**Background**

Hire fleets want a small crane for glazing, steelwork and machine moving inside finished buildings, where no truck crane can go. The product is a radio-controlled tracked spider crane with folding outriggers, a telescopic boom and a powered fly jib. Hirers use it for a day or a week at a time, so it must set up quickly and survive careless handling.

**Goals**

- Lift 3 t at 2 m radius all round, with the outriggers fully spread and the jib stowed.
- Lift 0.2 t at 9 m radius in the same state.
- Raise the hook to 8.5 m.
- Lift 0.25 t on the fly jib, which reaches 2 m past the boom head and tilts down by 50 degrees.
- Hoist loads up to 1 t at 6 m/min on its own engine.
- Travel at 1.8 km/h and climb a 15 degree ramp.
- Run on its own engine outdoors and from the mains indoors.
- Stay workable by hand if the radio fails.

**Constraints**

- Stowed, it passes a door opening 900 mm wide and 2.1 m high.
- Mass is 3.6 t at most, for goods lifts and suspended floors.
- Set up, it stands within 5.5 m by 5.5 m.
- No rated load exceeds 80% of the load that tips the crane. An automatic limiter enforces this.
- Each crane passes a lift at 125% of its rated load before delivery.
- The mains supply is a 400 V, 16 A three-phase site socket.
- It works in rain and building dust.
- Volume is 200 a year. Factory cost should stay under EUR 30,000, with no large outlay on tooling.
- Processes and suppliers are open.

---

**Standing still under 3 t**

Two loads shape the crane: 29.4 kN at 2 m, and 0.2 t at 9 m. I first ask whether the tracks could carry it alone, with a counterweight. The door holds the tipping edge to about 0.4 m from the slew axis, so 3 t at 2 m overturns with 3 × 1.6 = 4.8 t m. At 80% of tipping the crane must hold 6 t m, which takes 15 t. The limit is 3.6 t, so the outriggers do the work and there is no counterweight.

Each foot stands 2.3 m from its kingpin, and I estimate 29 kN on the worst one. A rigid leg would measure 2.1 m from the hip. Swung in for travel, a rear one would trail 2.7 m behind the slew axis or, raised upright, stand 0.515 + 2.1 = 2.6 m high, too tall for the door. I therefore put a knee in the leg, and a sliding inner leg with 360 mm of travel. Only the lift is hydraulic. Swing, knee and extension are set by hand and locked with pins, which saves twelve powered axes and serves the cost.

- **Kingpin:** 29 × 2.3 = 67 kN m. Its two bushes are 108 mm apart, so each takes 620 kN on 60 × 60 mm, or 170 MPa. That is too much for bronze, so these eight bushes are hardened 42CrMo4, and a leg swings only unloaded. Loaded evenly, the pin itself bends to 10.4 kN m / 21.2 cm³ = 490 MPa. At this size 42CrMo4 yields at 650, only 1.3 times that, so the pin must be thicker.
- **Leg cylinder:** with a lever of 0.25 m at the hip it holds 29 × 2.1 / 0.25 = 244 kN. On a 90 mm bore that is 380 bar, against the 500 bar it is bought to hold.
- **Knee lock:** 29 × 1.13 / 0.12 = 273 kN, or 109 MPa in double shear on a 40 mm pin.
- **Shin:** just past its lugs, the 110 mm square tube with 8 mm walls sees 29 × 0.88 m = 25.5 kN m on 95 cm³, about 270 MPa. It is the hardest-worked tube in the leg. S355 leaves only 1.3 to yield there, where crane work asks 1.5, so the shin is of S460, which gives 460 / 270 = 1.7 at a higher price.

**Nine metres out of a short boom**

The boom pin sits 0.3 m behind the slew axis, and the head sheave is 2.8 m from it with the boom drawn in. Nine metres of radius needs another 6.5 m. Three moving sections would each travel 2.2 m, which is their whole length and leaves no overlap. Five moving sections of 1.4 m give 9.5 m of radius and keep 655 mm of overlap.

Each section is a 4 mm round-bellied U with a flat top plate welded on. The base is 250 mm wide and 400 mm deep. The round belly centres itself on curved pads: bronze at the mouths, acetal at the tails. Acetal top pads stand over the side walls, so their push goes into the walls and not the middle of a plate. The top plates thin from 8 mm to 4 mm outward. I estimate 220 MPa in them at worst, still to be measured.

Extension ropes would be cheap, but only 6.3 mm lies between neighbouring walls, with no room for sheaves. Each moving section gets its own 55 mm cylinder, and sequence valves start them in turn. Raising 3 t steeply needs 29.4 kN of load, 7.4 kN of rope pull and about 6 kN of boom, 43 kN in all. The cylinder gives 47.5 kN at 200 bar. Friction takes more than is left: at the chart's greatest moment the second stage's two top pads press with 33 kN each, its mouth pad at least as hard as both together, and a coefficient of 0.1 makes that 13 kN. Extending under the full 3 t is therefore missed, and the limiter must bar it or the bore must grow. Drawing in is to be tested.

One 125 mm luffing cylinder pushes with 245 kN. Its lever gives 118 kN m with the boom level, 128 at 20 degrees and 85 at 78 degrees. The load chart asks 79 kN m at most.

The winch sits between the column cheeks. Two falls of 8 mm rope carry 1.5 t and four carry 3 t, so a fall never exceeds 7.4 kN. On the third rope layer that is 7.4 × 0.0995 = 0.74 kN m, against 2.3 kN m rated. The slew worm holds itself without a brake. Its reliefs allow 4.6 kN m at the ring, while 3 t at 2 m on a crane one degree out of level asks about 1 kN m.

The jib's lower cylinder gives 28 kN m when level and 22 kN m at 60 degrees down. A load of 0.3 t at 2.18 m from the jib pin needs 6.4 kN m.

**Getting through the door**

Two 230 mm tracks at 570 mm centres make 800 mm, and the housing matches them. Each track has a 12 cm³ motor with a 37:1 hub. Half of the engine pump's 30 L/min turns each sprocket at 34 rpm, which is 2.0 km/h. Both tracks pull 2 × 1.1 / 0.16 = 13.7 kN. At the full 3.6 t, the ramp takes 9.1 kN and rolling perhaps 3.5 kN.

The diesel gives 14.7 kW, and 30 L/min at 200 bar takes about 12 kW of it, pump losses included. Indoors a 4 kW motor drives a second pump at 10 L/min. It draws 9 A, so the site socket suffices.

**Plate, tube and bought hydraulics**

At 200 a year I avoid castings and press tools. Frames, brackets and boom are laser-cut or sawn S355, folded or rolled where needed, then welded. This asks for flat pieces that locate on each other, and for bores and ring seats machined after welding. The housing is folded DC01 with clinch nuts, so its panels come off from outside. Working pins are ground 42CrMo4 with ring nuts. Cylinders, drives, slew ring, limiter, engine and radio are bought.

Six hose ways and a slip ring pass the slew axis through a rotary union. A sprung reel feeds the jib's hoses along the boom, and a cable reel measures boom length and carries the head's signals. Two driver boards work the valve coils from the radio. The six main functions keep hand levers at the end panel, and the limiter's dump valve stops those too. Below the levers, a panel of ten keys works the outriggers and the jib's selector valve; it is live only in lever mode. Under radio control, either stop button drops every coil.

The chassis is welded, machined and painted first. The slew gear goes in next, then the oil tank from the tail, the power unit, housing, legs, tracks and column. The boom is nested from the smallest section outward, because each section's pipes must be joined and tested while its tail is open. For service, the battery comes out through the grille opening, and slewing brings each inner ring bolt under one plugged hole.

**What the brief gets**

- **3 t at 2 m:** met for tipping on the worked chart; the tipping test is to prove it. Strength stays open until the kingpin is mended. Above 1.5 t the hook must be re-reeved from two falls to four, which costs the hirer time.
- **0.2 t at 9 m:** met, 0.24 t over the control end and 0.3 t elsewhere. With knees bent or inner legs in it falls to 0.13 t.
- **Hook height:** met, about 9.8 m.
- **Fly jib:** met for strength at 0.3 t (6.4 kN m / 113 cm³ = 57 MPa in the outer tube), with 2.5 m past the head and 60 degrees of tilt. How far out it may carry that load is to be worked out, then tested. Left on, it cuts the main hook to 2.8 t at 2 m.
- **Hoisting:** met, 7 m/min on the first rope layer and two falls.
- **Travel speed:** met, 2.0 km/h.
- **Ramp:** not shown. The pull leaves 1.1 kN, or 8%, over a guessed rolling drag that must be measured; stability needs the centre of gravity worked out before its test.
- **Two power sources:** met. On mains the pump gives a third of the oil, so most motions slow down.
- **Work without radio:** met. Tracks, slew, luffing, telescope and winch have levers, but levers alone would leave the outriggers and the jib's selector valve to the radio. The wired switch panel works both through their driver board, so that the limiter still bars raising a leg while the boom is out. With the selector set, the telescope's lever moves the jib.
- **Door:** met, 846 mm over the hose reel and the stowed jib and about 1.8 m high. That leaves only 27 mm a side.
- **Mass:** not shown. I carry 2.82 t, but a tally of the pieces comes nearer 3.2 t, and 3.35 t with the mats is only 7% under the limit, so it must be weighed.
- **Set-up area:** met, about 4.7 m across the front feet. Their centres are 4.45 m apart, so the 0.9 m mats make it 5.35 m. They must lie square with the crane, as turned with the legs they would take 5.7 m. With legs straight out it is 5.4 m and leaves no room for mats, but the limiter allows no lift in that stance.
- **80% rule and limiter:** built into the chart for the main hook; to be tested. Loads on the jib have no rows in it yet.
- **125% lift:** to be tested, with strain gauges on the shins. Luffing 3.75 t at 2 m with two stages out takes about 96 kN m of the 98 available there. That 2% won't cover seal friction, so the winch must raise this load.
- **Rain and dust:** to be tested. Wheel hubs are sealed and the frames drain.
- **Cost:** not costed, so EUR 30,000 isn't shown; suppliers' prices and shop hours must be added up. Hand-set legs, plain S355 in all but the shins, welded plate and bought units serve it; the mats and the switch panel add to it.

One more trade-off: a foot's flat measures 120 × 160 mm, so 29 kN presses with 1.5 MPa, and soft ground needs mats. A foot that sinks can tip the crane, so four mats of 50 mm birch plywood, 0.9 × 0.9 m, go out with each one. They bring the pressure down to 36 kPa, or 45 kPa in the 125% lift, and the handbook asks for ground that bears 50 kPa. The load bends a mat to about 7 MPa over its full width and twice that beside the foot, while birch plywood breaks at about 35 MPa. Each weighs 28 kg, and with all four the tally comes to about 3.35 t. They travel beside the crane and are not in the model.

No mat makes a weak floor strong. On a suspended floor, the building's engineer has to check 29 kN on any one mat before each job.

design.py (build123d, millimetres) builds the pieces and their assembly, and ends with product, the parts list, where each made piece names the folder of its shop programs. Its other words: bodies: what moves as one, the first standing still; joins: how the copies of a body hold; joints: a tree, each at 0 in the pose drawn; stops: copies that meet at the end of a range; loops: pins that close a linkage; couples: gears, screws, belts and cables; cables: drawn only; order: each copy with the way it comes from, and how far; show: about six seconds of the product at work; carries: the load of its use; yearly: how many are made in a year; spec: the ratings, loads, sizes and flows of such a product; drives: what moves each axis; tools: tool points with their payload. Part 1 of 8:

FILE: design.py
"""Radio-controlled tracked spider crane of 3 t, with a six-section boom and a hydraulic fly jib.

The crane's own frame has its origin on the ground under the slew axis, X toward the control end, Y across and Z up.
Boom, jib, arm and shin each have a frame on their pivot pin, with x along them and y along the pin.
"""

import math

from build123d import *


S355, S460, S235, DC01, C45, CRMO = "structural steel S355", "structural steel S460", "mild steel S235", "steel DC01", "steel C45", "alloy steel 42CrMo4"
STAINLESS, BRONZE, POM, PA6 = "stainless steel 304", "phosphor bronze", "acetal (POM)", "PA6"
BLACK, RED, BRIGHT_RED, ZINC = "#232426 paint", "#b3141c paint", "#e8231a paint", "zinc steel"

# ---- Pins and bushes
PIN = 30  # jib, feet, wheels and sheaves
LEG_PIN = 40  # hips, knees and leg cylinders: 275 kN at most, 110 MPa in double shear
KING_PIN = 60  # 66 kN m between the jaws
MAIN_PIN = 50  # boom foot and luffing cylinder
SMALL_PIN = 20
SHAFT = 40  # winch
PIN_PLAY = 0.08  # off the shaft
PIN_HEAD_T, RELIEF = 6, 2.5  # the grooves under the head and behind the thread
PRESS, CLOSE_IN = 0.08, 0.06  # a bush over its seat, and what its bore loses when it is pressed in
BUSH = {SMALL_PIN: (23, 20), PIN: (36, 30), LEG_PIN: (45, 40), MAIN_PIN: (60, 60), KING_PIN: (70, 60)}  # bore: outside, length
BOSS_D, LEG_BOSS_D = 50, 56  # bush seats near a seam are bored after welding
NIPPLE, GREASE_WAY, GREASE_PORT, GREASE_GROOVE = 10, 9, 4, (4, 0.8)  # M10 x 1 in a pin's head, its drillings, and a bush's groove
RING_NUT = {20: (32, 8, 1), 30: (45, 11, 1.5), 40: (58, 11, 1.5), 50: (70, 14, 1.5), 60: (80, 15, 1.5)}  # self-locking, to DIN 981 diameters: outside, height, pitch
VALVE_PAD, VALVE_TAPPED, VALVE_SCREWS = 16, 14, [(x, y) for x in (25, 65) for y in (-15, 15)]  # on a cylinder's barrel
LOCK_VALVE, JIB_VALVE = (70, 30, 23), (130, 60, 58)  # length, height, and the screws' grip
CLINCH, CLINCH_HOLE = {5: (8.7, 2), 6: (11, 4), 8: (12.7, 5.5)}, {5: 6.4, 6: 8.75, 8: 10.5}  # self-clinching nuts: body and height, and the hole in the sheet
CLEAR = {5: 5.5, 6: 6.6, 8: 9, 10: 11, 12: 13.5, 16: 17.5, 20: 22}  # clearance holes
PITCH = {3: 0.5, 4: 0.7, 5: 0.8, 6: 1, 8: 1.25, 10: 1.5, 12: 1.75, 16: 2, 20: 2.5, 24: 3}
HEX = {6: (10, 4), 8: (13, 5.3), 10: (16, 6.4), 12: (18, 7.5), 16: (24, 10), 20: (30, 12.5)}  # across flats, head height
EDGE_BREAK = 0.3  # all cut edges are tumbled or brushed before coating; it is drawn on the housing's panels and the longest open plates
KEY_W, KEY_OVER, KEYWAY = 12, 3, 23.3  # DIN 6885 key of a 40 mm shaft, and the hub's slot from the axis

# ---- Tracks
TRACK_Y, TRACK_W, TRACK_PITCH, TRACK_LINKS = 285, 230, 72, 44
BELT_T, TREAD_H, HORN_H = 25, 20, 17
TRACK_FLOOR = 97  # the belt's inner face; the outriggers hold the tread 52 off the ground
SPROCKET_TEETH, SPROCKET_R, IDLER_R, ROLLER_R, WHEEL_T = 14, 153, 135, 45, 25
SPROCKET = (1195, TRACK_FLOOR + SPROCKET_R)
IDLER = (87, TRACK_FLOOR + IDLER_R)
ROLLERS = [(x, TRACK_FLOOR + ROLLER_R) for x in (330, 600, 870)]
HUB_D, ROLLER_HUB_L, IDLER_HUB_L = 52, 176, 156
TREAD_IN, WHEEL_SEAL = 32, (40, 7)  # a roller's two treads run outside the horns; the hubs are filled with grease and sealed
DRIVE_RIB_X, DRIVE_RIB_Z, DRIVE_RIB = (855, 1130), 210, (55, 15)  # 130 MPa at the tensioner's 20 kN
FRAME_X, FRAME_Z, FRAME_HALF, FRAME_T = (25, 1000), (120, 310), 95, 6
FRAME_IN = FRAME_HALF - FRAME_T
COVER_BOLTS = [(x, z) for x in (910, 975) for z in (150, 212, 274)]
COVER_T, NUT_PLATE_T = 6, 10
YOKE_T, YOKE_H, YOKE_HALF, YOKE_BACK, RAIL = 8, 70, FRAME_IN - 2, 245, (220, 16, 12)
BULKHEAD_X, BULKHEAD_T = 480, 10
DRIVE_PLATE_T, DRIVE_BODY_D, DRIVE_PCD, DRIVE_HUB_D, SPROCKET_PCD = 12, 130, 165, 160, 186
BEAM_X, BEAM_Z, BEAM, PAD, PAD_T, FLANGE_T = (300, 760), 226, 80, (170, 110), 15, 12
PAD_BOLTS = [(x, z) for x in (-64, 64) for z in (-24, 24)]
BEAM_WALL, BEAM_HALF = 6, TRACK_Y - FRAME_HALF - PAD_T - FLANGE_T

# ---- Chassis
SIDE_IN, SIDE_T = 138, 12
SIDE_OUT = SIDE_IN + SIDE_T
BELLY_X, BELLY_T = (60, 1040), 8
BELLY_Z = BEAM_Z + BEAM / 2 + BELLY_T
TAIL_X, NOSE_X, DECK_Z, DECK_T, DECK_R = -510, 1120, 700, 20, 300
DECK_TOP = DECK_Z + DECK_T
TRAY_Z, TRAY_T, FLOOR_T = 475, 6, 8
SIDE_OUTLINE = [(TAIL_X, DECK_Z), (TAIL_X, 480, 20), (-200, 480, 80), (BELLY_X[0], BELLY_Z), (BELLY_X[1], BELLY_Z), (1110, 375, 30), (1500, 375), (1940, 430),
                (1940, TRAY_Z - FLOOR_T), (NOSE_X, TRAY_Z - FLOOR_T), (NOSE_X, DECK_Z)]
HOSE_HOLE_X, HOSE_HOLE_Z, HOSE_HOLE_D = -260, 585, 50
DECK_WINDOW_AT, DECK_WINDOW = (1020, 0), (110, 210, 30)  # length, width, corners
RAIN_HOLE_D, DECK_RAIN_HOLE = 20, (-120, 0)  # drains the well inside the slew ring
KINGPIN_X, KINGPIN_Y = (860, -425), 280
EAR_R, EAR_NECK, EAR_T, EAR_Z, KING_BOSS_D = 90, (-70, 110), 25, (497, 623), 110  # the folded leg's bracket passes the neck's aft edge
EAR_WEB_T, EAR_WEB_LAP, EAR_WEB_NOTCH = 15, 12, (60, 22)  # ears and webs make a closed box, and the webs lap the boss
END_Z, END_T, END_IN = 553, 10, 4
TIE_L, TIE_X = 200, (KINGPIN_X[0] - EAR_R, TAIL_X + END_IN + END_T)  # a tie stands in line behind every ear
TAIL_FLOOR = (170, 12)  # closes the frame where its sides are shallow
SWING_HOLES, LOCK_R, SWING_STOP_R, SWING_PIN = (58, 90, 142, 180), 76, 80, 20  # degrees from straight ahead
OIL_TANK_X, OIL_TANK_HALF, OIL_TANK_H, OIL_TANK_T, TANK_LIFT = (110, 980), 130, 215, 4, 12  # it slides in under the ties
OIL_TANK_BOLTS = [(x, y) for x in (OIL_TANK_X[0] - 28, OIL_TANK_X[1] + 28) for y in (-90, 90)]
FILLER_X, FILLER_BOSS_D, FILLER_BOSS_H, FILLER_SEAT, FILLER_NECK = 735, 52, 12, OIL_TANK_H + 5, 240
SUCTION_Y, RETURN_Y, TANK_PORT_Z = (-70, -20), 70, 400
CASE_DRAIN_Y, CASE_DRAIN_Z, DRAIN_Z, DRAIN_D = 75, 340, 308, 20  # the travel motors' leak oil, and the tank's own drain
LEG_HUB_AT, LEG_HUB_BOLTS = (860, 0), [(-65, 0), (65, 0)]
LEG_VALVE_X, LEG_VALVE_BOLTS = 560, [(x, y) for x in (-85, 85) for y in (-35, 35)]
REGULATOR_X, REGULATOR_HALF = (72, 132), 26  # the leg bank's inlet section

# ---- Outriggers
# Sized for 3 t at 2 m with knees flat and inner legs out: 29 kN on a foot 2.3 m from its kingpin, and 240 kN in its cylinder.
SWING = (58, 142)  # front and rear, as set
HIP, LEG_CYL_FOOT, ARM_ANGLE = (200, 515), (42, 755), 16
LIFT_RANGE = (-26, 74)
BRACKET_IN, BRACKET_T, BRACKET_WEB_T, JAW_X, JAW_Z, JAW_T = 67, 25, 15, (-102, 110), (493, 663), 25
THROAT, THROAT_R, THROAT_RIB = 75, (12, 28), (45, 25)  # lower and upper corner; the rib's width and thickness
BRACKET_NECK = (94, 688, 50)  # fuller than a straight edge, for 220 MPa along it
ARM, ARM_AXIS, ARM_X, ARM_MITRE = (130, 120, 6), 20, (-42, 850), 20  # width, height, wall
KNEE, LEG_CYL_EYE, KNEE_T = (973, -40), (931, 162), 15
KNEE_OUTLINE = [(700, -36), (800, -85, 120), (862, -172, 36), (975, -130, 120), (1085, -158, 45), (1135, -95, 60), (1135, 112, 10), (1014, 200, 30), (890, 205, 45), (845, 105, 120), (700, 72)]
KNEE_CAP, CAP_T = [(1131, 109), (1016, 193)], 6
KNEE_DOUBLER_T, KNEE_CHAIN = 5, (1022, -66)
KNEE_HALF = ARM[0] / 2 + KNEE_T + KNEE_DOUBLER_T
SHIN_ANGLE, KNEE_HOLES, KNEE_RANGE = -69.5, (-105, 0, 31), (-105, 32)  # against the arm; the cap stops it just past the last hole
SHIN, SHIN_AXIS, SHIN_X, SHIN_LUG_T = (110, 110, 8), 72, (32, 846), 8
SHIN_LUG_R, SHIN_LUG_L, LUG_DOUBLER_T = 48, 230, 20
KNEE_LOCK, LOCK_PIN = (96, SHIN_AXIS), 25  # the knee is locked by a pin of LEG_PIN
INNER, INNER_X, INNER_TRAVEL, INNER_LOCK, INNER_STOP = (92, 92, 6), (286, 928), 360, 815, 770
INNER_END_T, INNER_END_IN, INNER_END_PLAY = 6, 5, 0.2  # the plate in the inner leg's tail, set in for its seam
FOOT_PIN, FOOT, FOOT_T, FOOT_IN, FOOT_CHEEK_T = 898, (210, 160), 10, 46.5, 8
FOOT_RANGE = (-27, 66.8)  # it lies flat in every stance, down to -24
COLLAR_PLATE_T, STOP_PAD_T, HANDLE_X, HANDLE = 6, 10, 872, (56, 114, 12)
STRUT_ARM, STRUT_SHIN, STRUT_LUG_T = (764, -56), (720, 1), 6
FOLD_STOP_X, FOLD_STOP_Y = (-375, -325), 28  # from the knee
STRUT_D, STRUT_ROD, STRUT_EYE, SHOULDER_L = 22, 10, 9.4, 10
STRUT_OPEN, STRUT_STROKE = 900, 400  # the knee works it between 510 and 887
STRUT_CLOSED = STRUT_OPEN - STRUT_STROKE
LEG_CYL = dict(bore=90, tube=105, rod=50, closed=688, stroke=445, pin=LEG_PIN, valve=130, taper=50)  # stout enough to hold at 380 bar and to jack at 140
GUARD, GUARD_RISE, GUARD_SCREWS = (480, 90, 28, 2), 70, (-50, -15)
KNEE_BOSS_L, HIP_BOSS_L = 127, 133
HIP_BOSS_D = 64  # its wall carries the pin's pull round to the arm's thin sides
PROBE, SWING_PROBE_Z, SWING_NOTCHES = (12, 26), EAR_Z[1] + EAR_T / 2, (2, 4)  # a notch's depth in the ear's rim tells the working hole
LEG_PROBE, SHIN_SENSOR = (INNER_X[0] + INNER_TRAVEL - 20, 27), (520, 26)  # under the shin: inner leg right out, and the knee's hole by the slope
TILT_SENSOR, TILT_SCREWS = (62, 22, 14), [(-24, 0), (24, 0)]

# ---- Slew ring and column
MODULE, RING_TEETH, PINION_TEETH, BACKLASH = 6, 92, 17, 0.3
PINION_X = MODULE * (RING_TEETH + PINION_TEETH) / 2
PINION_Z, PINION_H = 730, 48
SPLINE = (8, 36, 40, 7)  # ISO 14: teeth, bore, outside, width; 85 MPa on the flanks at 900 N m
SPLINE_PLAY = (0.04, 0.4, 0.1)  # its sliding fit, off the shaft: core f7, which centres the pinion, outside a11, width d10
SLEW_RELIEF_X = (260, 300)  # on the motor's ports: 80 bar gives 890 N m at the pinion and 4.6 kN m at the ring
RING_BOLTS, RING_INNER_PCD, RING_OUTER_PCD, RING_INNER_H, RING_TOP = 20, 395, 505, 60, 798
RING_BORE, RING_RACE, RING_OUTSIDE, SEAT_DEEP = 350, 449, 532, 2  # both seats are milled after welding, and their edges pilot the rings
DECK_SEAT, BASE_SEAT = (RING_BORE - 0.2, RING_RACE + 3), (RING_RACE - 3, RING_OUTSIDE + 0.2)
RING_ACCESS, RING_ACCESS_D = (0, RING_INNER_PCD / 2), 38  # slewing brings each bolt of the inner ring under this hole
DECK_RIB_X, DECK_RIB, GUSSET_X, GUSSET = 160, (80, 20), 90, (120, 140)  # under the ring, between the sides and outside them
WORM_BOLTS = [(-20, -75), (-20, 75), (55, -55), (55, 75)]  # clear of the ring's teeth and of the pinion
WORM_PILOT, UNION_D, UNION_PCD, BASE_CLAMPS = 90, 110, 144, [(0, -30), (0, 30)]
UNION_GAP, UNION_DOG, UNION_DOG_D, UNION_SLOT = 3, (42, 0), 20, (30, 20.5)  # the rotor floats under the column, and one dog in a radial slot turns it
PINION_COVER_X, PINION_COVER_BOLTS = (292, 400), [(370, -108), (370, 108)]
BASE_T, BASE_R = 20, 275
BASE_TOP = RING_TOP + BASE_T
CHEEK_IN, CHEEK_T = 138, 15
BOOM_PIN, LUFF_FOOT, DRUM = (-300, 1285), (35, 885), (-170, 1000)
COLUMN_HOSE_HOLE, COLUMN_HOSE_D, COLUMN_BACK_X = (-330, 905), 84, -395
BASE_WINDOW_AT, BASE_WINDOW = (-112, 0), (84, 190, 30)  # hoses rise from the union
DRUM_D, DRUM_FLANGE_D, DRUM_HALF, DRUM_FLANGE_T, WINCH_NOSE, WINCH_PCD = 159, 240, 121, 12, 130, 165
DRUM_BEARING_BOLTS, DRUM_BEARING_RING = [(0, -72), (0, 72)], (2, 51)  # UCFL208 flange unit, and its inner ring's ends
KEYHOLE_Z, KEYHOLE_L, KEYHOLE_D, KEYHOLE_W, FERRULE = 22, 34, 20, 9, (16, 28)  # the rope's end hooks into the core
KEEPER_PLUG_L = 10  # M20 x 1.5; it shuts the keyhole's entry behind the ferrule
LIMIT_BRIDGE, LIMIT_FEET, LIMIT_SCREWS = (58, 50, 62, 3), [(-80, 0), (80, 0)], [(-24, 0), (24, 0)]  # half span, width, height, thickness
LIMIT_CASE, LIMIT_SHAFT, LIMIT_TANG = (76, 66, 80), 12, (4, 6, 28)  # the lowering limit, whose tang lies in a slot of the winch's shaft
DRUM_WALL, DRUM_HUB, ROPE, ROPE_GROOVE = 8, (70, 135), 8, 4.3
GROOVE_ANGLE, GROOVE_LIP, SHEAVE_RIM = 45, 1.5, 8  # a sheave's groove is 1.5 ropes deep
LUFF_CYL = dict(bore=125, tube=140, rod=70, closed=914, stroke=650, pin=MAIN_PIN, valve=250)

# ---- Boom
BOOM_ANGLE, LUFF_RANGE = 41.5, (0, 78)
SECTIONS, STAGE, STAGGER = 6, 1400, 145
WALL, WEAR, WEAR_PLAY, COLLAR_T, COLLAR_L = 4, 6, 0.3, 8, 135
# The top pads stand on the inner section's walls, 10 from the middle of the outer one's. At the chart's greatest moment each pushes up
# with 44, 33, 24, 15 and 9 kN, from the base outward: 220 MPa at most in these top plates, and 14 MPa on the pads.
TOP_T = (8, 8, 6, 5, 5, 4)
TOP_PAD, TOP_PAD_AT, TOP_PAD_PLAY, DOVETAIL = (200, 16, 15), 120, 0.7, 4  # length, width, height
PAD_KEEPER, PAD_EAR = (236, 12, 4), 4  # length, rim and thickness; the top plate stands out under the pad
U_AXIS = 140  # the centre of every section's round belly
HALF = [125 - i * (WALL + WEAR + WEAR_PLAY) for i in range(SECTIONS)]
TOP = [415 - sum(TOP_T[:i]) - i * (TOP_PAD[2] + TOP_PAD_PLAY) for i in range(SECTIONS)]
TAIL = [50, *(95 + i * STAGGER for i in range(SECTIONS - 1))]
MOUTH = [2150 + i * STAGGER for i in range(SECTIONS)]
BASE_TOP_START = -55
WEAR_L, WEAR_ARC, WEAR_AT, WEAR_SCREWS = 110, 55, 68, (-35, 35)  # curved pads: length, half angle, middle from the section's end
PAD_COUNTERSINK = 10.6  # the screws' heads lie below the sliding face
SIDE_PAD_D, SIDE_PAD_BACK, SIDE_PAD_LOW, SIDE_PAD_DROP, SET_SCREW_L = 40, 70, 168, 58, 25
GUIDE_T, GUIDE_BACK, GUIDE_ROOT, GUIDE_LUG_T, GUIDE_D = -85, 55, 60, 8, 20
GUIDE_HALF = [round(math.sqrt((h + COLLAR_T) ** 2 - GUIDE_ROOT**2) + 0.1, 1) for h in HALF[:-1]]
EAR_EYE = (-112, 82)  # from the mouth's top edge
FOOT_PLATE_T, FOOT_BOSS_D, FOOT_WEB, FOOT_WEB_ANGLE = 12, 80, (50, -35), 20
FOOT_HALF = HALF[0] + FOOT_PLATE_T
TAIL_COVER_X, TAIL_COVER_SCREWS, FOOT_HOSE_HOLE = -68, [(-45, 110), (-45, 330)], (0, 335)
TAIL_COVER_T, TAIL_COVER_HALF, TAIL_WASHER = 3, HALF[0] - 2.5, (18, CLEAR[6], 3)  # rubber washers take up what folding and welding leave between cover and foot plates
WEB_T, WEB_PITCH = 20, 125  # each section has a bulkhead for its cylinders
WEB_X = [TAIL[0] + i * WEB_PITCH for i in range(SECTIONS)]
TELE_AT = [(-29, 124), (33, 158), (-33, 193), (33, 228), (-33, 262)]  # one cylinder, with its own holding valve, for each moving section
TELE_BORE, TELE_TUBE, TELE_PASS = 55, 65, 70
TELE_ROD, TELE_L, TELE_SPIGOT, TELE_STUD = 40, 1600, 50, 30
TELE_PORTS, TELE_PORT_OUT, TELE_WINDOW = [(-11, 56), (11, 56)], 10, (46, 24, 10)  # a barrel's two unions stand aft through its bulkhead
BANJO_D, BANJO_THREAD, BANJO_EYES = 30, (16, 14), (26, 42)  # on a rod's end
TELE_STUD_OUT = RING_NUT[TELE_STUD][1] + 3
LUFF_EYE, ROPE_ROLLER, ROPE_ROLLER_D, LUFF_WEB_X = (1212, -126), (1280, -75), 50, 1335
LUFF_TIE, LUFF_TIE_AT, LUFF_TIE_ANGLE = (55, 6), 43, 43.5  # width and thickness, and how far it stands from the pin
REEL, REEL_D, REEL_BOSS_L = (1641, 306), 490, 30
LENGTH_REEL, SELECTOR, FOOT_VALVE = (290, 400), (570, 270), (40, 245)
LENGTH_REEL_BOLTS, SELECTOR_BOLTS, FOOT_VALVE_BOLTS = [(-105, -35), (105, -35)], [(-45, -30), (45, 30)], [(0, -40), (0, 40)]
# The unpinned jib lies tip first along the far side, above the folded leg: two of its sockets stand in two forks, each with a lock pin.
JIB_RESTS, REST_REACH, REST_GAP, REST_WEB = [(1480, 145), (1945, 255)], 88, 122, (52, 8)
HOSE_PEG = (-22, 262)  # from the mouth, and high
HEAD_T, HEAD_SHEAVE, DEAD_END, KEEPER, HEAD_PINS = 10, (2818, -135), (2740, -201), (2897, -97), [(2918, 295), (2920, 82)]
HEAD_OUT, ROPE_NOTCH = HALF[-1] + HEAD_T, (30, 90, 12)
SHEAVE, SHEAVE_W = 144, 32  # pitch diameter of the hoist sheaves
MANIFOLD, MANIFOLD_AT, MANIFOLD_PORTS = (60, 135, 50), (2800, 272), (42, 68, 94, 120)
COUPLER_L, DUST_CAP_DROP = 92, 100
SWITCH, SWITCH_SCREWS = (2800, -8), [(-14, 18), (14, 18)]

# ---- Fly jib
JIB_PIN, JIB_RANGE, JIB_CYL_FOOT = (3177, 329), (-60, 0), (3074, -147)
FOOT_GUIDE, JIB_TIE = (3082, -57), (3112, 19)  # the tie stands 5 over the sheave's rim, and keeps the rope in it
EYE_TIE, FORK_TIE, LUG_TIE = (40, 6), (40, -45), (69, 15)  # flat ties beside the cylinder's pins: width and thickness; each one's distance from its pin, and its slope
JIB_PLATE_IN, JIB_PLATE_T, JIB_PACKER_T, JIB_FORK_T = 64.5, 8, 12, 10
JIB_FORK_IN = JIB_PLATE_IN + JIB_PLATE_T + JIB_PACKER_T
JIB, JIB_AXIS, JIB_X, JIB_LUG_T = (125, 150, 5), -32, (-45, 1274), 10
JIB_INNER, JIB_INNER_X, JIB_TRAVEL = (100, 120, 5), (100, 1520), 700
JIB_CYL_EYE, EXT_FOOT, EXT_EYE, JIB_SHEAVE, JIB_SCREW = (1076, -283), (372, 86), (1425, 86), (1480, -324), (1236, -4)
JIB_KEEPER, JIB_BOSS_L = (1480, -236), 127
STOWING_SOCKET, NEAR_SOCKET = (54, LOCK_PIN + 1, 120), (735, -107)  # outside, bore, length
JIB_STOWED, SOCKET_HANGER = (2785, 375), (180, 50, 12)  # where the stowed jib's pin lies on the boom; the plate for the inner tube's socket
FAR_SOCKETS = [(JIB_STOWED[0] - x, z + FOOT_PLATE_T - JIB_STOWED[1]) for x, z in JIB_RESTS]
JIB_BELLY_X, JIB_BELLY = (70, 345), (96, 6)
JIB_RIM, JIB_RIM_T = 8, 12  # it stiffens the tube's mouth
LUG_KEEPER, JIB_PAD_BOLTS = (1045, -214), (1195, 1245)
GUIDE_SHEAVE, GUIDE_SHEAVE_W = 112, 24  # one in the fork and one on the cylinder's rod pin; the rope lies on both at every jib angle
GUIDE_Y, GUIDE_SPACER = (JIB[0] - GUIDE_SHEAVE_W) / 2 - 0.25, (35, 31)
JIB_PAD, JIB_SIDE_GAP, JIB_BUTTON, JIB_BUTTON_X, JIB_BUTTON_Y = (90, 76, 9.5), 7.2, (36, 16), 130, 21  # wear pads; a button's head and stem
JIB_SENSOR, JIB_SWITCH = (560, -67), (1460, -165)  # on the far side
SPIRAL_X, SPIRAL_AXIS, SPIRAL_R, SPIRAL_TURNS = (1110, 1222), (56, 76), 21, 14  # the tip's spiral lead lies on the tube, behind the extension cylinder
JIB_CYL = dict(bore=63, tube=80, rod=42, closed=712, stroke=488, pin=PIN, valve=170, neck=44)  # its gland ends short of the guide sheave
EXT_CYL = dict(bore=50, tube=60, rod=32, closed=EXT_EYE[0] - EXT_FOOT[0], stroke=JIB_TRAVEL, pin=PIN, valve=170)

# ---- Hook block
BLOCK_Z, BLOCK_IN, BLOCK_T, CROSSHEAD_Z, CROSSHEAD, HOOK_SHANK = 2148, 33, 8, -131, (52, 30), 24
TRUNNION, THRUST, HOOK_NUT_H = 22, (25, 42, 11), 20  # thrust ball bearing 51105: bore, outside, height
BLOCK_BOLTS = [(-87, 32), (87, 32), (-63, -66), (63, -66)]
WEIGHT_Z, WEIGHT = 2400, (95, 45, 62)
HOIST_TRAVEL = (-180, 10000)

# ---- Power housing
HOUSE_X, HOUSE_HALF, HOUSE_TOP, BROW, DASH_BACK = (1124, 2000), 400, 1150, 1007, 1864
PANEL_T, WALL_T, LIP, LIP_Y = 2, 3, 30, 378  # the side walls' lips take the panels' screws at LIP_Y
DASH_ANGLE = math.degrees(math.atan2(HOUSE_TOP - PANEL_T - BROW, HOUSE_X[1] - PANEL_T - DASH_BACK))
DASH_L = math.hypot(HOUSE_TOP - PANEL_T - BROW, HOUSE_X[1] - PANEL_T - DASH_BACK)
END_ROWS, END_SILL_Y, END_BROW_Y, END_BROW_Z = (502, 741, 978), (-222, -74, 74, 222), (-130, 130), 984
SLOT_Y, SLOT_Z, SLOT_W = [-298 + 50 * i for i in range(6)], (790, 970), 18
BLANK, BLANK_SCREWS, STOP_AT = (-178, 700), [(y, z) for y in (-116, 116) for z in (-55, 55)], (2, 713)
KEYPAD, KEYPAD_BACK, KEYPAD_SCREWS = (184, 76, 6), (40, 28, 20), [(y, z) for y in (-84, 84) for z in (-28, 28)]  # the switch panel on the access plate; its lead leaves the back sideways, clear of the hoses
ROOF_X, ROOF_BROW_X, BACK_Z, WALL_FOOT_X, DASH_SCREWS = (1170, 1500, 1825), 1842, (560, 820, 1090), (1200, 1560, 1920), (32, 162)
GAUGES, GAUGE_UP, KEY_AT, ROCKERS_AT, DISPLAY_AT, LEVEL_AT = [-329 + 70 * i for i in range(4)], 146, (68, -295), (65, -173), (100, 55), (100, 252)
DISPLAY_SCREWS = [(x, y) for x in (-56, 56) for y in (-64, 64)]
DASH_CLIPS = [(22, y) for y in END_BROW_Y]  # two screws for the loom's ties
DOOR_X, DOOR_Z, DOOR_LAP, HINGE_Z, HINGE_RISE, DOOR_OPEN, LATCH_AT = (1238, 1583), (517, 893), 8, (570, 800), 9, 80, (1516, 723)
HINGE_SCREWS, LATCH_SCREWS = [(22, -15), (22, 15)], [(x, z) for x in (-36, 36) for z in (-46, 46)]
GRILLE_X, GRILLE_Z, GRILLE_AT = (1592, 1990), (492, 930), (1812, 710)
GRILLE_OPENING = (1642, 1955), (535, 885)
GRILLE_SCREWS = [(x, z) for x in (1625, 1800, 1970) for z in (515, 714, 910) if (x, z) != (1800, 714)]
OVAL_AT, OVAL, VENT_AT = (1490, 1005), (176, 72), (1607, 1012)
TOWER_AT, LAMP_AT, ROOF_FOOT_SCREWS = (1790, -335), (1815, 315), [(0, -20), (0, 20)]
CRANK, ENGINE_FEET, MOUNT_H = (1360, 655), [(x, y) for x in (1205, 1515) for y in (-85, 105)], 30
MOTOR_AT, MOTOR_H, MOTOR_ROWS, MOTOR_PAD = (1715, -20), 112, (-240, -100), (32, 15)
MOTOR_FEET = [(x, y) for x in (-95, 95) for y in MOTOR_ROWS]  # IEC 112M feet, 190 x 140
MOTOR_Z = TRAY_Z + MOTOR_PAD[1] + MOTOR_H
BATTERY, BATTERY_AT, STRAP_FEET, BATTERY_STOP = (175, 242, 190), (1745, 205), 145, (120, 6, 20)  # it slides out through the far grille's opening
BATTERY_POSTS, POST_D, POST_H = [(-55, -90), (-55, 90)], 18, 18  # plus, minus
PARTITION_X, PARTITION_T, PARTITION_TOP, PARTITION_FEET = 1843, 8, 1020, (-320, -175, 175, 320)
PARTITION_FACE, PARTITION_FOOT_X = PARTITION_X + PARTITION_T, PARTITION_X + 48
VALVE_Z, VALVE_BOLTS, LEVER_PIVOT, LEVER_SWING = 780, [(y, z) for y in (-345, 0) for z in (745, 815)], (1905, 885), 18
CARRY_OVER, CARRY_OVER_Z = (PARTITION_FACE + 109, SLOT_Y[0]), (VALVE_Z - 38, VALVE_Z - 10)  # pressure and return ports for the legs
FUEL_X, FUEL_Y, FUEL_Z, FUEL_T = (1630, PARTITION_X), (-20, 290), (800, 1010), 3
FUEL_DEEP, FUEL_HALF = FUEL_X[1] - FUEL_X[0], (FUEL_Z[1] - FUEL_Z[0]) / 2
FUEL_NECK, FUEL_CAP_D = (1735, sum(FUEL_Y) / 2, FUEL_Z[1]), 54  # its spill cup is sealed in the roof, 170 from the silencer
SHIELD_GAP, SHIELD_T, SHIELD_Z = 25, 1.5, (780, 1070)  # between the exhaust and the tank
FUEL_BOLTS = [(y, z) for y in (FUEL_Y[0] - 22, FUEL_Y[1] + 22) for z in (955, 990)]
BOX_AT, BOX, BOX_BOLTS = (205, 735), (270, 380, 105), [(y, z) for y in (-110, 110) for z in (-165, 165)]
BOARD, BOARD_AT, BOARD_HOLES, BOARD_RISE = (210, 104, 1.6), [(0, 100), (0, -10)], [(x, y) for x in (-99, 15, 99) for y in (-42, 42)], 14
BOARD_SUPPLY, BOARD_GUARD, BOARD_BUS, BOARD_OUTPUTS, TERMINAL_PITCH = (-96, -20), (-96, 22), [(96, 22), (96, -22)], [(-25, 38), (-25, -38)], 5.08
INLET_AT, INLET_SCREWS = (-120, 830), [(y, z) for y in (-30, 30) for z in (-30, 30)]
FILTER_AT, PARTITION_WINDOW_AT, PARTITION_WINDOW = (-250, 600), (-42, 612), (180, 150, 25)
HOSE_WINDOW_AT, HOSE_WINDOW, SUCTION_WINDOW_AT, SUCTION_WINDOW = (1935, 0), (70, 250, 20), (1572, -45), (50, 110, 22)  # in the floor
FRAME_EARTH, PANEL_EARTH, LUG_T, LUG_L = (1160, -200), (-120, 750), 1.5, 22
COOLER_AT, COOLER, COOLER_BOLTS, COOLER_PORTS = (95, 915), (240, 250, 95), [(y, z) for y in (-132, 132) for z in (-100, 100)], (-105, -75)
RADIATOR_X, RADIATOR_Z, RADIATOR_FACE = (-180, 175), (-60, 370), 335  # from the crankshaft
DUCT_X, DUCT_Z, DUCT_T, LOUVRE, LOUVRE_PITCH = (1160, 1600), (505, 1112), 1.5, 11, 14  # 0.11 m2 of outlet for 0.15 m2 of core
AERIAL_AT, CHARGER_AT, CHARGER_BOLTS = (310, 1060), (-205, 930), [(-95, 0), (95, 0)]
FUSE_BOX_AT, FUSE_BOX_BOLTS, CRADLE_AT, CRADLE_BOLTS = (1270, -300), [(-62, 0), (62, 0)], (1470, -290), [(-108, 0), (108, 0)]  # inside the near door


# ======== Sketches and features that many pieces share

CUT = Mode.SUBTRACT


def polar(r, degrees, about=(0, 0)):
    return about[0] + r * math.cos(math.radians(degrees)), about[1] + r * math.sin(math.radians(degrees))


def ring_of(pcd, count, start=0, about=(0, 0)):
    return [polar(pcd / 2, start + 360 * k / count, about) for k in range(count)]


def around(centre, offsets):
    return [(centre[0] + x, centre[1] + y) for x, y in offsets]


def turned_by(point, degrees, about=(0, 0)):
    return polar(math.hypot(*point), math.degrees(math.atan2(point[1], point[0])) + degrees, about)


def closed_face(corners):
    """A face from corners (start, middle of its arc or None, end), with straight lines between them."""
    edges = []
    for (start, middle, end), following in zip(corners, corners[1:] + corners[:1]):
        if middle is not None:
            edges.append(Edge.make_three_point_arc(start, middle, end))
        if (following[0] - end).length > 1e-6:
            edges.append(Edge.make_line(end, following[0]))
    face = Face(Wire(edges))
    return face if face.normal_at().Z > 0 else -face


def outline(points):
    """A polygon through (x, y) or (x, y, corner radius)."""
    corners = []
    for before, here, after in zip(points[-1:] + points[:-1], points, points[1:] + points[:1]):
        p = Vector(*here[:2])
        if len(here) < 3:
            corners.append((p, None, p))
            continue
        a, b = (Vector(*before[:2]) - p).normalized(), (Vector(*after[:2]) - p).normalized()
        half = math.acos(a.dot(b)) / 2
        back = here[2] / math.tan(half)
        corners.append((p + a * back, p + (a + b).normalized() * (here[2] / math.sin(half) - here[2]), p + b * back))
    return closed_face(corners)


def lobed(circles):
    """The outline of a belt laid anticlockwise round (x, y, r); r = 0 is a corner, and a negative r a hollow."""
    ways = [math.degrees(math.atan2(b[1] - a[1], b[0] - a[0]) - math.asin((b[2] - a[2]) / math.dist(a[:2], b[:2]))) for a, b in zip(circles, circles[1:] + circles[:1])]
    corners = []
    for (x, y, r), coming, going in zip(circles, ways[-1:] + ways[:-1], ways):
        turn = (going - coming) % 360 if r > 0 else -((coming - going) % 360)
        start, middle, end = (Vector(*polar(r, coming - 90 + turn * f, (x, y))) for f in (0, 0.5, 1))
        corners.append((start, middle if r else None, end))
    return closed_face(corners)


def folded(points, t, r):
    """The section of a sheet bent along a polyline: it lies to the left of the line, with inside radii r."""
    p = [Vector(*q) for q in points]
    ways = [(b - a).normalized() for a, b in zip(p, p[1:])]
    lefts = [Vector(-w.Y, w.X) for w in ways]
    near, far = [points[0]], [tuple(p[0] + lefts[0] * t)[:2]]
    for k in range(1, len(p) - 1):
        leftward = ways[k - 1].cross(ways[k]).Z > 0
        q = p[k] + (lefts[k - 1] + lefts[k]) * (t / (1 + lefts[k - 1].dot(lefts[k])))
        near.append((*points[k], r + t * leftward))
        far.append((q.X, q.Y, r + t * (not leftward)))
    return outline([*near, points[-1], tuple(p[-1] + lefts[-1] * t)[:2], *far[::-1]])


def box_face(x, y, r=0):
    return outline([(a, b, r) if r else (a, b) for a, b in ((x[0], y[0]), (x[1], y[0]), (x[1], y[1]), (x[0], y[1]))])


def gear_face(teeth, start=0):
    """Involute teeth of 20 degrees, the first one centred on the angle start."""
    pitch = MODULE * teeth / 2
    base, tip, root = pitch * math.cos(math.radians(20)), pitch + MODULE, pitch - 1.25 * MODULE
    involute = lambda r: math.degrees(math.tan(math.acos(base / r)) - math.acos(base / r))
    half = lambda r: math.degrees((math.pi * MODULE / 2 - BACKLASH) / 2 / pitch) + involute(pitch) - involute(max(r, base))
    radii = [max(base, root) + (tip - max(base, root)) * f for f in (0, 0.2, 0.45, 0.7, 1)]
    corners = []
    for k in range(teeth):
        at = lambda r, side: Vector(*polar(r, start + 360 * k / teeth + side * half(r)))
        rising = [(at(radii[0], -1), at(radii[1], -1), at(radii[2], -1)), (at(radii[2], -1), at(radii[3], -1), at(radii[4], -1))] if root < base else [(at(root, -1), at(pitch, -1), at(tip, -1))]
        falling = [(at(radii[4], 1), at(radii[3], 1), at(radii[2], 1)), (at(radii[2], 1), at(radii[1], 1), at(radii[0], 1))] if root < base else [(at(tip, 1), at(pitch, 1), at(root, 1))]
        corners += [*rising, (at(tip, -1), at(tip, 0), at(tip, 1)), *falling]
        if root < base:
            gap, wide = start + 360 * (k + 0.5) / teeth, 180 / teeth - half(base)
            fillet = lambda side: [Vector(*polar(root + rise * MODULE, gap + side * share * wide)) for rise, share in ((0.55, 0.985), (0.19, 0.82), (0, 0.33))]  # as the hob's tip leaves it
            corners += [tuple(fillet(-1)), tuple(fillet(1)[::-1])]
    return closed_face(corners)


def holes(d, *points):
    """Round holes in the open sketch."""
    with Locations(*points):
        Circle(d / 2, mode=CUT)


def round_bar(d, a, b, mode=Mode.ADD):
    """A cylinder from point a to point b, added to the open part."""
    way = Vector(b) - Vector(a)
    add(Solid.make_cylinder(d / 2, way.length, Plane(a, z_dir=way)), mode=mode)


def bores(d, pairs):
    """Holes from point to point in the open part."""
    add([Solid.make_cylinder(d / 2, (Vector(b) - Vector(a)).length, Plane(a, z_dir=Vector(b) - Vector(a))) for a, b in pairs], mode=CUT)


def block(x, y, z, r=0, mode=Mode.ADD):
    """A box between the limits x, y and z, its upright edges rounded by r, added to the open part."""
    extrude(Pos(0, 0, z[0]) * box_face(x, y, r), amount=z[1] - z[0], dir=(0, 0, 1), mode=mode)


def prism_y(face, y, mode=Mode.ADD):
    """A face drawn in x and z, run from y[0] to y[1]."""
    extrude(Plane.XZ.offset(-y[0]) * face, amount=y[1] - y[0], dir=(0, 1, 0), mode=mode)


def prism_x(face, x, mode=Mode.ADD):
    """A face drawn in y and z, run from x[0] to x[1]."""
    extrude(Plane.YZ.offset(x[0]) * face, amount=x[1] - x[0], dir=(1, 0, 0), mode=mode)


def spun(points, mode=Mode.ADD):
    """A profile of (radius, z) revolved about z."""
    revolve(Plane.XZ * outline(points), Axis.Z, mode=mode)


def lip(a, b, t, leg, angle=90):
    """A flange folded up from the edge a to b of a sheet that lies on z = 0, left of that edge; its inside radius is t."""
    along = (Vector(*b) - Vector(*a)).normalized()
    back = 2 * t * math.tan(math.radians(angle / 2))
    section = folded([(-1, 0), (back, 0), polar(back + leg, angle, (back, 0))], t, t)
    extrude(Plane(Vector(*a), x_dir=Vector(along.Y, -along.X), z_dir=-along) * section, amount=math.dist(a, b), dir=along)


def break_edges(plate, *levels, rim=True):
    """Breaks the rim and the cut-outs of the open part's faces at these heights. Round holes stay sharp, as clinch nuts need them."""
    faces = [plate.faces().filter_by(Plane.XY).filter_by_position(Axis.Z, z - 0.01, z + 0.01) for z in levels]
    faces = [max(level, key=lambda face: face.area) for level in faces]
    wires = [wire for face in faces for wire in (face.wires() if rim else face.inner_wires())]
    chamfer([edge for wire in wires if len(wire.edges()) > 1 for edge in wire.edges()], EDGE_BREAK)


def box_section(size, x, axis=0):
    """A length of hollow section along x: width, height and wall, with corners of twice the wall."""
    w, h, wall = size
    prism_x(box_face((-w / 2, w / 2), (axis - h / 2, axis + h / 2), 2 * wall) - box_face((wall - w / 2, w / 2 - wall), (axis + wall - h / 2, axis + h / 2 - wall), wall), x)


def cross_holes(d, *points, reach=200):
    """Holes right through the open part along y, at (x, z)."""
    bores(d, [((x, -reach, z), (x, reach, z)) for x, z in points])


def tapped(d, points, z, depth, pitch=None):
    """The thread list of a bought unit's holes at (x, y), from the height z on by depth."""
    return [{"male": False, "d": d, "pitch": pitch or PITCH[d], "from": [x, y, z], "to": [x, y, z + depth]} for x, y in points]


def stud(d, z, length, pitch=None):
    return [{"male": True, "d": d, "pitch": pitch or PITCH[d], "from": [0, 0, z], "to": [0, 0, z + length]}]


# ======== Families of pieces


def flat_bar(length, width, t):
    with BuildPart() as bar:
        block((0, length), (-width / 2, width / 2), (0, t))
    return bar.part


def plain_tube(d, bore, length):
    with BuildPart() as tube:
        with BuildSketch():
            Circle(d / 2)
            if bore:
                Circle(bore / 2, mode=CUT)
        extrude(amount=length)
    return tube.part


def sleeve(d, bore, length, edge=1):
    """A turned boss, hub or bush about z, chamfered inside and out."""
    r, b, h = d / 2, bore / 2, length / 2
    with BuildPart() as turned:
        spun([(b + edge, -h), (r - edge, -h), (r, edge - h), (r, h - edge), (r - edge, h), (b + edge, h), (b, h - edge), (b, edge - h)])
    return turned.part


def bush(bore, stock=0):
    """stock: left inside and out for grinding."""
    return sleeve(BUSH[bore][0] + PRESS + 2 * stock, bore + CLOSE_IN - 2 * stock, BUSH[bore][1], 0.6 + stock)


def pin_thread(d, grip):
    return stud(d, 0.5 - grip, -RING_NUT[d][1] - 3, RING_NUT[d][2])


def pivot_pin(d, grip, ports=(), shoulder=None, stock=0):
    """A headed pin; it bears on z = 0, and has a fine thread beyond its grip and a centre hole in its tip.
    ports: how far under the head its grease comes out, into a sheave's bush or between the two bushes of a boss; shoulder: diameter and length; stock: left for grinding."""
    r, shank, head, runout, tip = d / 2, (d - PIN_PLAY) / 2 + stock, 0.7 * d + 6 * bool(shoulder), 0.5 - grip, -grip - RING_NUT[d][1] - 2.5
    neck = -shoulder[1] if shoulder else 0
    with BuildPart() as pin:
        spun([(0, PIN_HEAD_T), (head - 1.5, PIN_HEAD_T), (head, PIN_HEAD_T - 1.5), (head, 0), *([(shoulder[0] / 2, 0), (shoulder[0] / 2, neck)] if shoulder else []),
              (r - 0.4, neck), (r - 0.4, neck - RELIEF), (shank, neck - RELIEF), (shank, runout + RELIEF), (r - 1.2, runout + RELIEF), (r - 1.2, runout), (r, runout),
              (r, tip + 1.2), (r - 1.2, tip), (2.5, tip), (0, tip + 2.5)])
        if ports:
            way, end = GREASE_WAY / 2, -max(ports) - GREASE_PORT
            spun([(0, PIN_HEAD_T), (NIPPLE / 2, PIN_HEAD_T), (NIPPLE / 2, -2), (way, -2), (way, end), (0, end - 0.6 * way)], CUT)
            bores(GREASE_PORT, [((0, 0, -port), (d, 0, -port)) for port in ports])
    return pin.part


def make_grease_nipple():
    with BuildPart() as nipple:
        with BuildSketch():
            RegularPolygon(5.5, 6, major_radius=False)
        extrude(amount=3)
        spun([(0, -5.5), (NIPPLE / 2, -5.5), (NIPPLE / 2, 0), (4, 0), (4, 3), (2.3, 6), (3.25, 8), (2, 10.5), (0, 10.5)])
    return nipple.part


def rope_sheave(pitch, width, bore):
    """A sheave about z; its groove has a round bottom, flared flanks and rounded lips."""
    h, b, rim, flare = width / 2, bore / 2, pitch / 2 + SHEAVE_RIM, math.radians(GROOVE_ANGLE / 2)
    apex = pitch / 2 - ROPE_GROOVE / math.sin(flare)
    half = [(rim, (rim - apex) * math.tan(flare), GROOVE_LIP), (rim, h - 0.6), (rim - 0.6, h), (b + 0.6, h), (b, h - 0.6)]
    with BuildPart() as sheave:
        spun([(apex, 0, ROPE_GROOVE), *half, *((r, -z, *corner) for r, z, *corner in half[::-1])])
    return sheave.part


def hex_bolt(d, length):
    with BuildPart() as bolt:
        with BuildSketch():
            RegularPolygon(HEX[d][0] / 2, 6, major_radius=False)
        extrude(amount=HEX[d][1])
        round_bar(d, (0, 0, 0), (0, 0, -length))
    return bolt.part


def socket_screw(profile, key, top, depth):
    with BuildPart() as screw:
        spun(profile)
        with BuildSketch(Plane.XY.offset(top)):
            RegularPolygon(key / 2, 6, major_radius=False)
        extrude(amount=-depth, mode=CUT)
    return screw.part


def cap_screw(d, length):
    head, key = {3: (5.5, 2.5), 4: (7, 3), 5: (8.5, 4), 6: (10, 5), 8: (13, 6), 10: (16, 8), 12: (18, 10), 16: (24, 14), 20: (30, 17)}[d]
    return socket_screw([(0, -length), (d / 2, -length), (d / 2, 0), (head / 2, 0), (head / 2, d), (0, d)], key, d, d / 2)


def button_screw(d, length):
    head, high, key = {5: (9.5, 2.75, 3), 6: (10.5, 3.3, 4)}[d]
    return socket_screw([(0, -length), (d / 2, -length), (d / 2, 0), (head / 2, 0), (head / 2, 0.5), (0.3 * head, high, 2), (0, high)], key, high, high / 2)


def countersunk_screw(d, length):
    return socket_screw([(0, -length), (d / 2, -length), (d / 2, -0.62 * d), (1.12 * d, 0), (0, 0)], 2.5, 0, 1.5)


def lock_nut(d):
    with BuildPart() as nut:
        with BuildSketch():
            RegularPolygon(HEX[d][0] / 2, 6, major_radius=False)
        extrude(amount=0.84 * d)
        round_bar(1.5 * d, (0, 0, 0), (0, 0, 1.14 * d))
        round_bar(d, (0, 0, 0), (0, 0, 1.14 * d), CUT)
    return nut.part


def jam_nut(d):
    with BuildPart() as nut:
        with BuildSketch():
            RegularPolygon(HEX[d][0] / 2, 6, major_radius=False)
            Circle(d / 2, mode=CUT)
        extrude(amount=d / 2)
    return nut.part


def clinch_nut(d):
    """Its body stands on the back of the sheet, and its shank is squeezed into the hole."""
    (body, high), hole = CLINCH[d], CLINCH_HOLE[d]
    with BuildPart() as nut:
        spun([(d / 2, -1.4), (hole / 2, -1.4), (hole / 2, 0), (body / 2, 0), (body / 2, high), (d / 2, high)])
    return nut.part


def slotted_nut(d):
    outside, high, _ = RING_NUT[d]
    r = outside / 2
    with BuildPart() as nut:
        spun([(d / 2, 0), (r, 0), (r, 0.65 * high), (r - 3, high), (d / 2, high)])
        with BuildSketch(), PolarLocations(r, 4):
            Rectangle(4, 5)
        extrude(amount=high, mode=CUT)
    return nut.part


def detent_pin(d, grip):
    """A lock pin with a pull ring; its sprung ball, beyond the grip, is drawn pressed in."""
    r = (d - 0.2) / 2
    with BuildPart() as pin:
        spun([(0, 12), (r + 5, 12), (r + 6, 11), (r + 6, 0), (r, 0), (r, -grip - 12), (r - 3, -grip - 18), (0, -grip - 18)])
        with Locations(Pos(0, 0, 25) * Rot(90, 0, 0)):
            Torus(17, 2.5)
    return pin.part


def pad_threads(size, side=1):
    return tapped(8, around((size["valve"], 0), VALVE_SCREWS), side * (size["tube"] / 2 + VALVE_PAD), -side * VALVE_TAPPED)

def cylinder_barrel(size, eye_w, valve_side=1, pad=42):
    """A welded barrel along x from its foot pin, with its gland, its feed pipe, and its holding valve or the pad for one."""
    r, eye, valve_x = size["tube"] / 2, 0.8 * size["pin"], size["valve"]
    end, taper = size["closed"] - eye - size.get("neck", 12), size.get("taper", 0)
    with BuildPart() as barrel:
        round_bar(2 * eye, (0, -eye_w / 2, 0), (0, eye_w / 2, 0))
        round_bar(1.5 * eye, (0, 0, 0), (eye + 12, 0, 0))
        if taper:
            add(Solid.make_cone(eye, r, taper, Plane.YZ.offset(eye + 10)))
        round_bar(size["tube"], (eye + 10 + taper, 0, 0), (end, 0, 0))
        round_bar(size["tube"] + 4, (end - 35, 0, 0), (end - 3, 0, 0))
        block((valve_x, valve_x + 90), (-24, 24), sorted((valve_side * (r - 12), valve_side * (r + pad))), 4)
        round_bar(10, (valve_x + 80, 0, valve_side * (r + 8)), (end - 60, 0, valve_side * (r + 8)))
        round_bar(20, (end - 60, 0, 0), (end - 60, 0, valve_side * (r + 15)))
        round_bar(size["bore"], (end - size["stroke"] - 105, 0, 0), (end - 60, 0, 0), CUT)
        round_bar(size["rod"] + 0.1, (end - 61, 0, 0), (end, 0, 0), CUT)
        if pad == VALVE_PAD:
            bores(8, [(hole["from"], hole["to"]) for hole in pad_threads(size, valve_side)])
        cross_holes(size["pin"], (0, 0))
    return barrel.part


def cylinder_valve(length, high, grip):
    """A holding valve with a cartridge at each end; its origin is the start of its barrel's pad."""
    middle = sum(x for x, _ in VALVE_SCREWS) / len(VALVE_SCREWS)
    with BuildPart() as valve:
        block((middle - length / 2, middle + length / 2), (-24, 24), (0, high), 2)
        with BuildSketch(Plane.YZ.offset(middle)):
            with Locations((0, high / 2)):
                RegularPolygon(11, 6, major_radius=False)
        extrude(amount=length / 2 + 12, both=True)
        for d, floor in ((CLEAR[8], 0), (14, grip)):
            bores(d, [((x, y, floor), (x, y, high)) for x, y in VALVE_SCREWS])
    return valve.part


def cylinder_rod(size, eye_w, guard=False, spare=0):
    """The chromed rod with its piston, along -x from its eye. spare: room left on the pin at the far side."""
    eye = 0.8 * size["pin"]
    piston = -eye - size.get("neck", 12) - size["stroke"] - 105
    with BuildPart() as rod:
        round_bar(2 * eye, (0, -eye_w / 2, 0), (0, eye_w / 2 - spare, 0))
        round_bar(size["rod"], (0, 0, 0), (piston, 0, 0))
        round_bar(size["bore"] - 0.1, (piston, 0, 0), (piston + 45, 0, 0))
        if guard:
            block((-25, 0), (-14, 14), (0, GUARD_RISE))
            block((GUARD_SCREWS[0] - 12, 0), (-14, 14), (GUARD_RISE - 10, GUARD_RISE))
            bores(6, [((x, 0, GUARD_RISE), (x, 0, GUARD_RISE - 14)) for x in GUARD_SCREWS])
        cross_holes(size["pin"], (0, 0))
    return rod.part


def lining(w, h, r, t):
    """A rubber U profile round an opening of w by h with corners r, in a plate of thickness t that lies on z = 0."""
    opening = lambda by: Face(Wire(Edge.make_circle(r + by))) if w == h == 2 * r else box_face((-w / 2 - by, w / 2 + by), (-h / 2 - by, h / 2 + by), r + by)
    with BuildPart() as trim:
        for z, high, by in ((-2, 2, 6), (0, t, 0), (t, 2, 6)):
            extrude(Pos(0, 0, z) * (opening(by) - opening(-3)), amount=high, dir=(0, 0, 1))
    return trim.part


def window(at, size):
    """An opening with round corners in the open sketch."""
    with Locations(at):
        RectangleRounded(*size, mode=CUT)


def ring_nut(d):
    with BuildPart() as nut:
        with BuildSketch():
            RegularPolygon(d / 2 + 4, 8, major_radius=False)
            Circle(d / 2, mode=CUT)
        extrude(amount=6)
    return nut.part


# ======== Track units


def track_links():
    """Where each core bar sits on the belt's inner face: x, z, and the angle of the outward normal."""
    cord = SPROCKET_TEETH * TRACK_PITCH / 2 / math.pi - SPROCKET_R
    top = 90 + 2 * math.degrees(math.atan2(SPROCKET_R - IDLER_R, SPROCKET[0] - IDLER[0]))
    run = SPROCKET[0] - IDLER[0]
    wraps = math.radians(top + 90) * (SPROCKET_R + cord), math.radians(270 - top) * (IDLER_R + cord)
    step, links = (2 * run + sum(wraps)) / TRACK_LINKS, []
    for k in range(TRACK_LINKS):
        s = k * step
        if s < wraps[0]:
            a = math.degrees(s / (SPROCKET_R + cord)) - 90
            links.append((*polar(SPROCKET_R, a, SPROCKET), a))
        elif (s := s - wraps[0]) < run:
            links.append((*polar(s, top + 90, polar(SPROCKET_R, top, SPROCKET)), top))
        elif (s := s - run) < wraps[1]:
            a = top + math.degrees(s / (IDLER_R + cord))
            links.append((*polar(IDLER_R, a, IDLER), a))
        else:
            links.append((IDLER[0] + s - wraps[1], TRACK_FLOOR, 270))
    return links


def make_rubber_track():
    half = TRACK_W / 2
    links = [Pos(x, 0, z) * Rot(0, 90 - a, 0) for x, z, a in track_links()]
    chevrons = [outline([(-20, s * 16), (-2, s * 62), (-20, s * half), (4, s * half), (22, s * 62), (4, s * 16)]) for s in (-1, 1)]
    treads = [Solid.extrude(Pos(0, 0, BELT_T - 5) * f, (0, 0, TREAD_H + 5)) for f in chevrons]
    horns = [Solid.extrude(Plane.XZ.offset(-y) * outline([(-14, 4), (14, 4), (7, -HORN_H), (-7, -HORN_H)]), (0, 14, 0)) for y in (-29, 15)]
    window = Solid.make_box(42, 28, BELT_T + 20, Plane((-21, -14, -10)))
    with BuildPart() as track:
        prism_y(lobed([(*IDLER, IDLER_R + BELT_T), (*SPROCKET, SPROCKET_R + BELT_T)]) - lobed([(*IDLER, IDLER_R), (*SPROCKET, SPROCKET_R)]), (-half, half))
        add([link * solid for link in links for solid in treads + horns])
        between = [((a[0] + b[0]) / 2, (a[1] + b[1]) / 2, math.degrees(math.atan2(b[1] - a[1], b[0] - a[0])) - 90) for a, b in zip(track_links(), track_links()[1:] + track_links()[:1])]
        add([Pos(x, 0, z) * Rot(0, 90 - a, 0) * window for x, z, a in between], mode=CUT)
    return track.part


def track_frame_half():
    x0 = FRAME_X[0]
    with BuildPart() as frame:  # the two halves are welded along the top, under the belt
        prism_x(folded([(FRAME_HALF, FRAME_Z[0]), (FRAME_HALF, FRAME_Z[1]), (0, FRAME_Z[1])], FRAME_T, 12), FRAME_X)
        block((x0 - 20, YOKE_BACK - 15), (-17, 17), (FRAME_Z[1] - 10, FRAME_Z[1] + 1), 8, CUT)
        prism_y(outline([(x0, FRAME_Z[0]), (x0 + 40, FRAME_Z[0]), (x0, FRAME_Z[0] + 40)]), (-100, 100), CUT)
        prism_y(box_face((BULKHEAD_X - 60, BULKHEAD_X - 30), (236, 280), 14), (-100, 100), CUT)  # the grease gun reaches the tensioner here
        cross_holes(CLEAR[12], *ROLLERS)
        cross_holes(CLEAR[10], *COVER_BOLTS)
    return frame.part


def make_track_frame_far_half():
    return track_frame_half()


def make_track_frame_near_half():
    with BuildPart() as frame:
        add(track_frame_half().mirror(Plane.XZ))
    return frame.part


def make_track_bulkhead():
    top = FRAME_Z[1] - FRAME_T
    with BuildPart() as plate:
        with BuildSketch():
            add(outline([(-FRAME_IN, 170), (FRAME_IN, 170), (FRAME_IN, top, 13), (-FRAME_IN, top, 13)]))
            holes(CLEAR[16], (0, IDLER[1]))
        extrude(amount=BULKHEAD_T)
    return plate.part


def make_yoke_rail():
    return flat_bar(*RAIL)


def make_frame_pad():
    with BuildPart() as pad:
        with BuildSketch():
            RectangleRounded(*PAD, 10)
            holes(12, *PAD_BOLTS)
        extrude(amount=PAD_T)
    return pad.part


def make_drive_plate():
    with BuildPart() as plate:
        with BuildSketch():
            add(lobed([(920, 172, 10), (*SPROCKET, 112), (920, 278, 10)]))
            holes(DRIVE_BODY_D + 1, SPROCKET)
            holes(CLEAR[12], *ring_of(DRIVE_PCD, 6, 0, SPROCKET))
        extrude(amount=DRIVE_PLATE_T)
    return plate.part


def make_drive_cover():
    with BuildPart() as cover:
        with BuildSketch():
            add(outline([(885, FRAME_Z[0], 10), (1150, FRAME_Z[0], 8), (1150, 355, 8), (885, 325, 10)]))
            holes(196, SPROCKET)
            holes(CLEAR[10], *COVER_BOLTS)
        extrude(amount=COVER_T)
    return cover.part


def make_cover_nut_plate():
    (x0, z0), (x1, z1) = COVER_BOLTS[0], COVER_BOLTS[-1]
    with BuildPart() as plate:
        with BuildSketch():
            add(box_face((x0 - 13, x1 + 13), (z0 - 15, z1 + 15), 8))
            holes(10, *COVER_BOLTS)
        extrude(amount=NUT_PLATE_T)
    return plate.part


def make_sprocket():
    step, corners = 360 / SPROCKET_TEETH, []
    for k in range(SPROCKET_TEETH):
        at = lambda r, a: Vector(*polar(SPROCKET_R + r, step * (k + 0.5) - 90 + a))
        corners += [(at(18, -3.1), at(21, 0), at(18, 3.1)), (at(0, 6), at(0, step / 2), at(0, step - 6))]
    with BuildPart() as sprocket:
        with BuildSketch():
            add(closed_face(corners))
            holes(DRIVE_HUB_D + 0.5, (0, 0))
            holes(CLEAR[10], *ring_of(SPROCKET_PCD, 8))
        extrude(amount=WHEEL_T)
    return sprocket.part


def make_idler_wheel():
    with BuildPart() as wheel:
        with BuildSketch():
            Circle(IDLER_R)
            holes(HUB_D + 0.4, (0, 0))
            holes(42, *ring_of(160, 5))
        extrude(amount=WHEEL_T)
    return wheel.part


def make_roller_wheel():
    return plain_tube(2 * ROLLER_R, HUB_D + 0.4, WHEEL_T)


def wheel_hub(length):
    r, bore, seat, h, deep = HUB_D / 2, BUSH[PIN][0] / 2, WHEEL_SEAL[0] / 2, length / 2, WHEEL_SEAL[1] + 1
    half = [(bore, h - deep - 0.6), (bore + 0.6, h - deep), (seat, h - deep), (seat, h - 0.6), (seat + 0.6, h), (r - 1, h), (r, h - 1)]
    with BuildPart() as hub:
        spun([*half, *((x, -z) for x, z in half[::-1])])
    return hub.part


def make_idler_hub():
    return wheel_hub(IDLER_HUB_L)


def make_roller_hub():
    return wheel_hub(ROLLER_HUB_L)


def make_wheel_seal():
    r, lip_r, wide = WHEEL_SEAL[0] / 2, (PIN - PIN_PLAY) / 2, WHEEL_SEAL[1]
    with BuildPart() as seal:
        spun([(r - 1.5, 0), (r, 0), (r, wide), (lip_r + 1, wide), (lip_r, 3), (lip_r, 2), (lip_r + 2, 2), (lip_r + 2, wide - 2), (r - 1.5, wide - 2)])
    return seal.part


def make_idler_shaft():
    r, seat, h = (PIN - PIN_PLAY) / 2, (PIN + PRESS) / 2, YOKE_HALF
    with BuildPart() as shaft:  # one end is pressed into the yoke, flush, so that the yoke slides between the frame's walls
        spun([(0, 2.5 - h), (2.5, -h), (r - 1, -h), (r, 1 - h), (r, h - YOKE_T), (seat, h - YOKE_T + 1), (seat, h - 1), (seat - 1, h), (0, h)])
    return shaft.part


def make_drive_rib():
    (x0, x1), high, t = DRIVE_RIB_X, DRIVE_RIB[0] + DRIVE_PLATE_T, DRIVE_PLATE_T
    with BuildPart() as rib:  # y points inboard from the frame's wall
        with BuildSketch():
            add(outline([(x0, 0), (902, 0), (902, t), (x1, t), (x1, high - 20), (x1 - 30, high, 20), (x0 + 80, high, 20), (x0, 15)]))
        extrude(amount=DRIVE_RIB[1])
    return rib.part


def make_wheel_shaft():
    r, h = (PIN - PIN_PLAY) / 2, FRAME_IN - 0.02
    with BuildPart() as shaft:
        spun([(0, -h), (r - 1, -h), (r, 1 - h), (r, h - 1), (r - 1, h), (0, h)])
        for s in (-1, 1):
            spun([(0, s * h), (6, s * h), (6, s * (h - 24)), (5.1, s * (h - 24)), (5.1, s * (h - 30)), (0, s * (h - 33))], CUT)
    return shaft.part
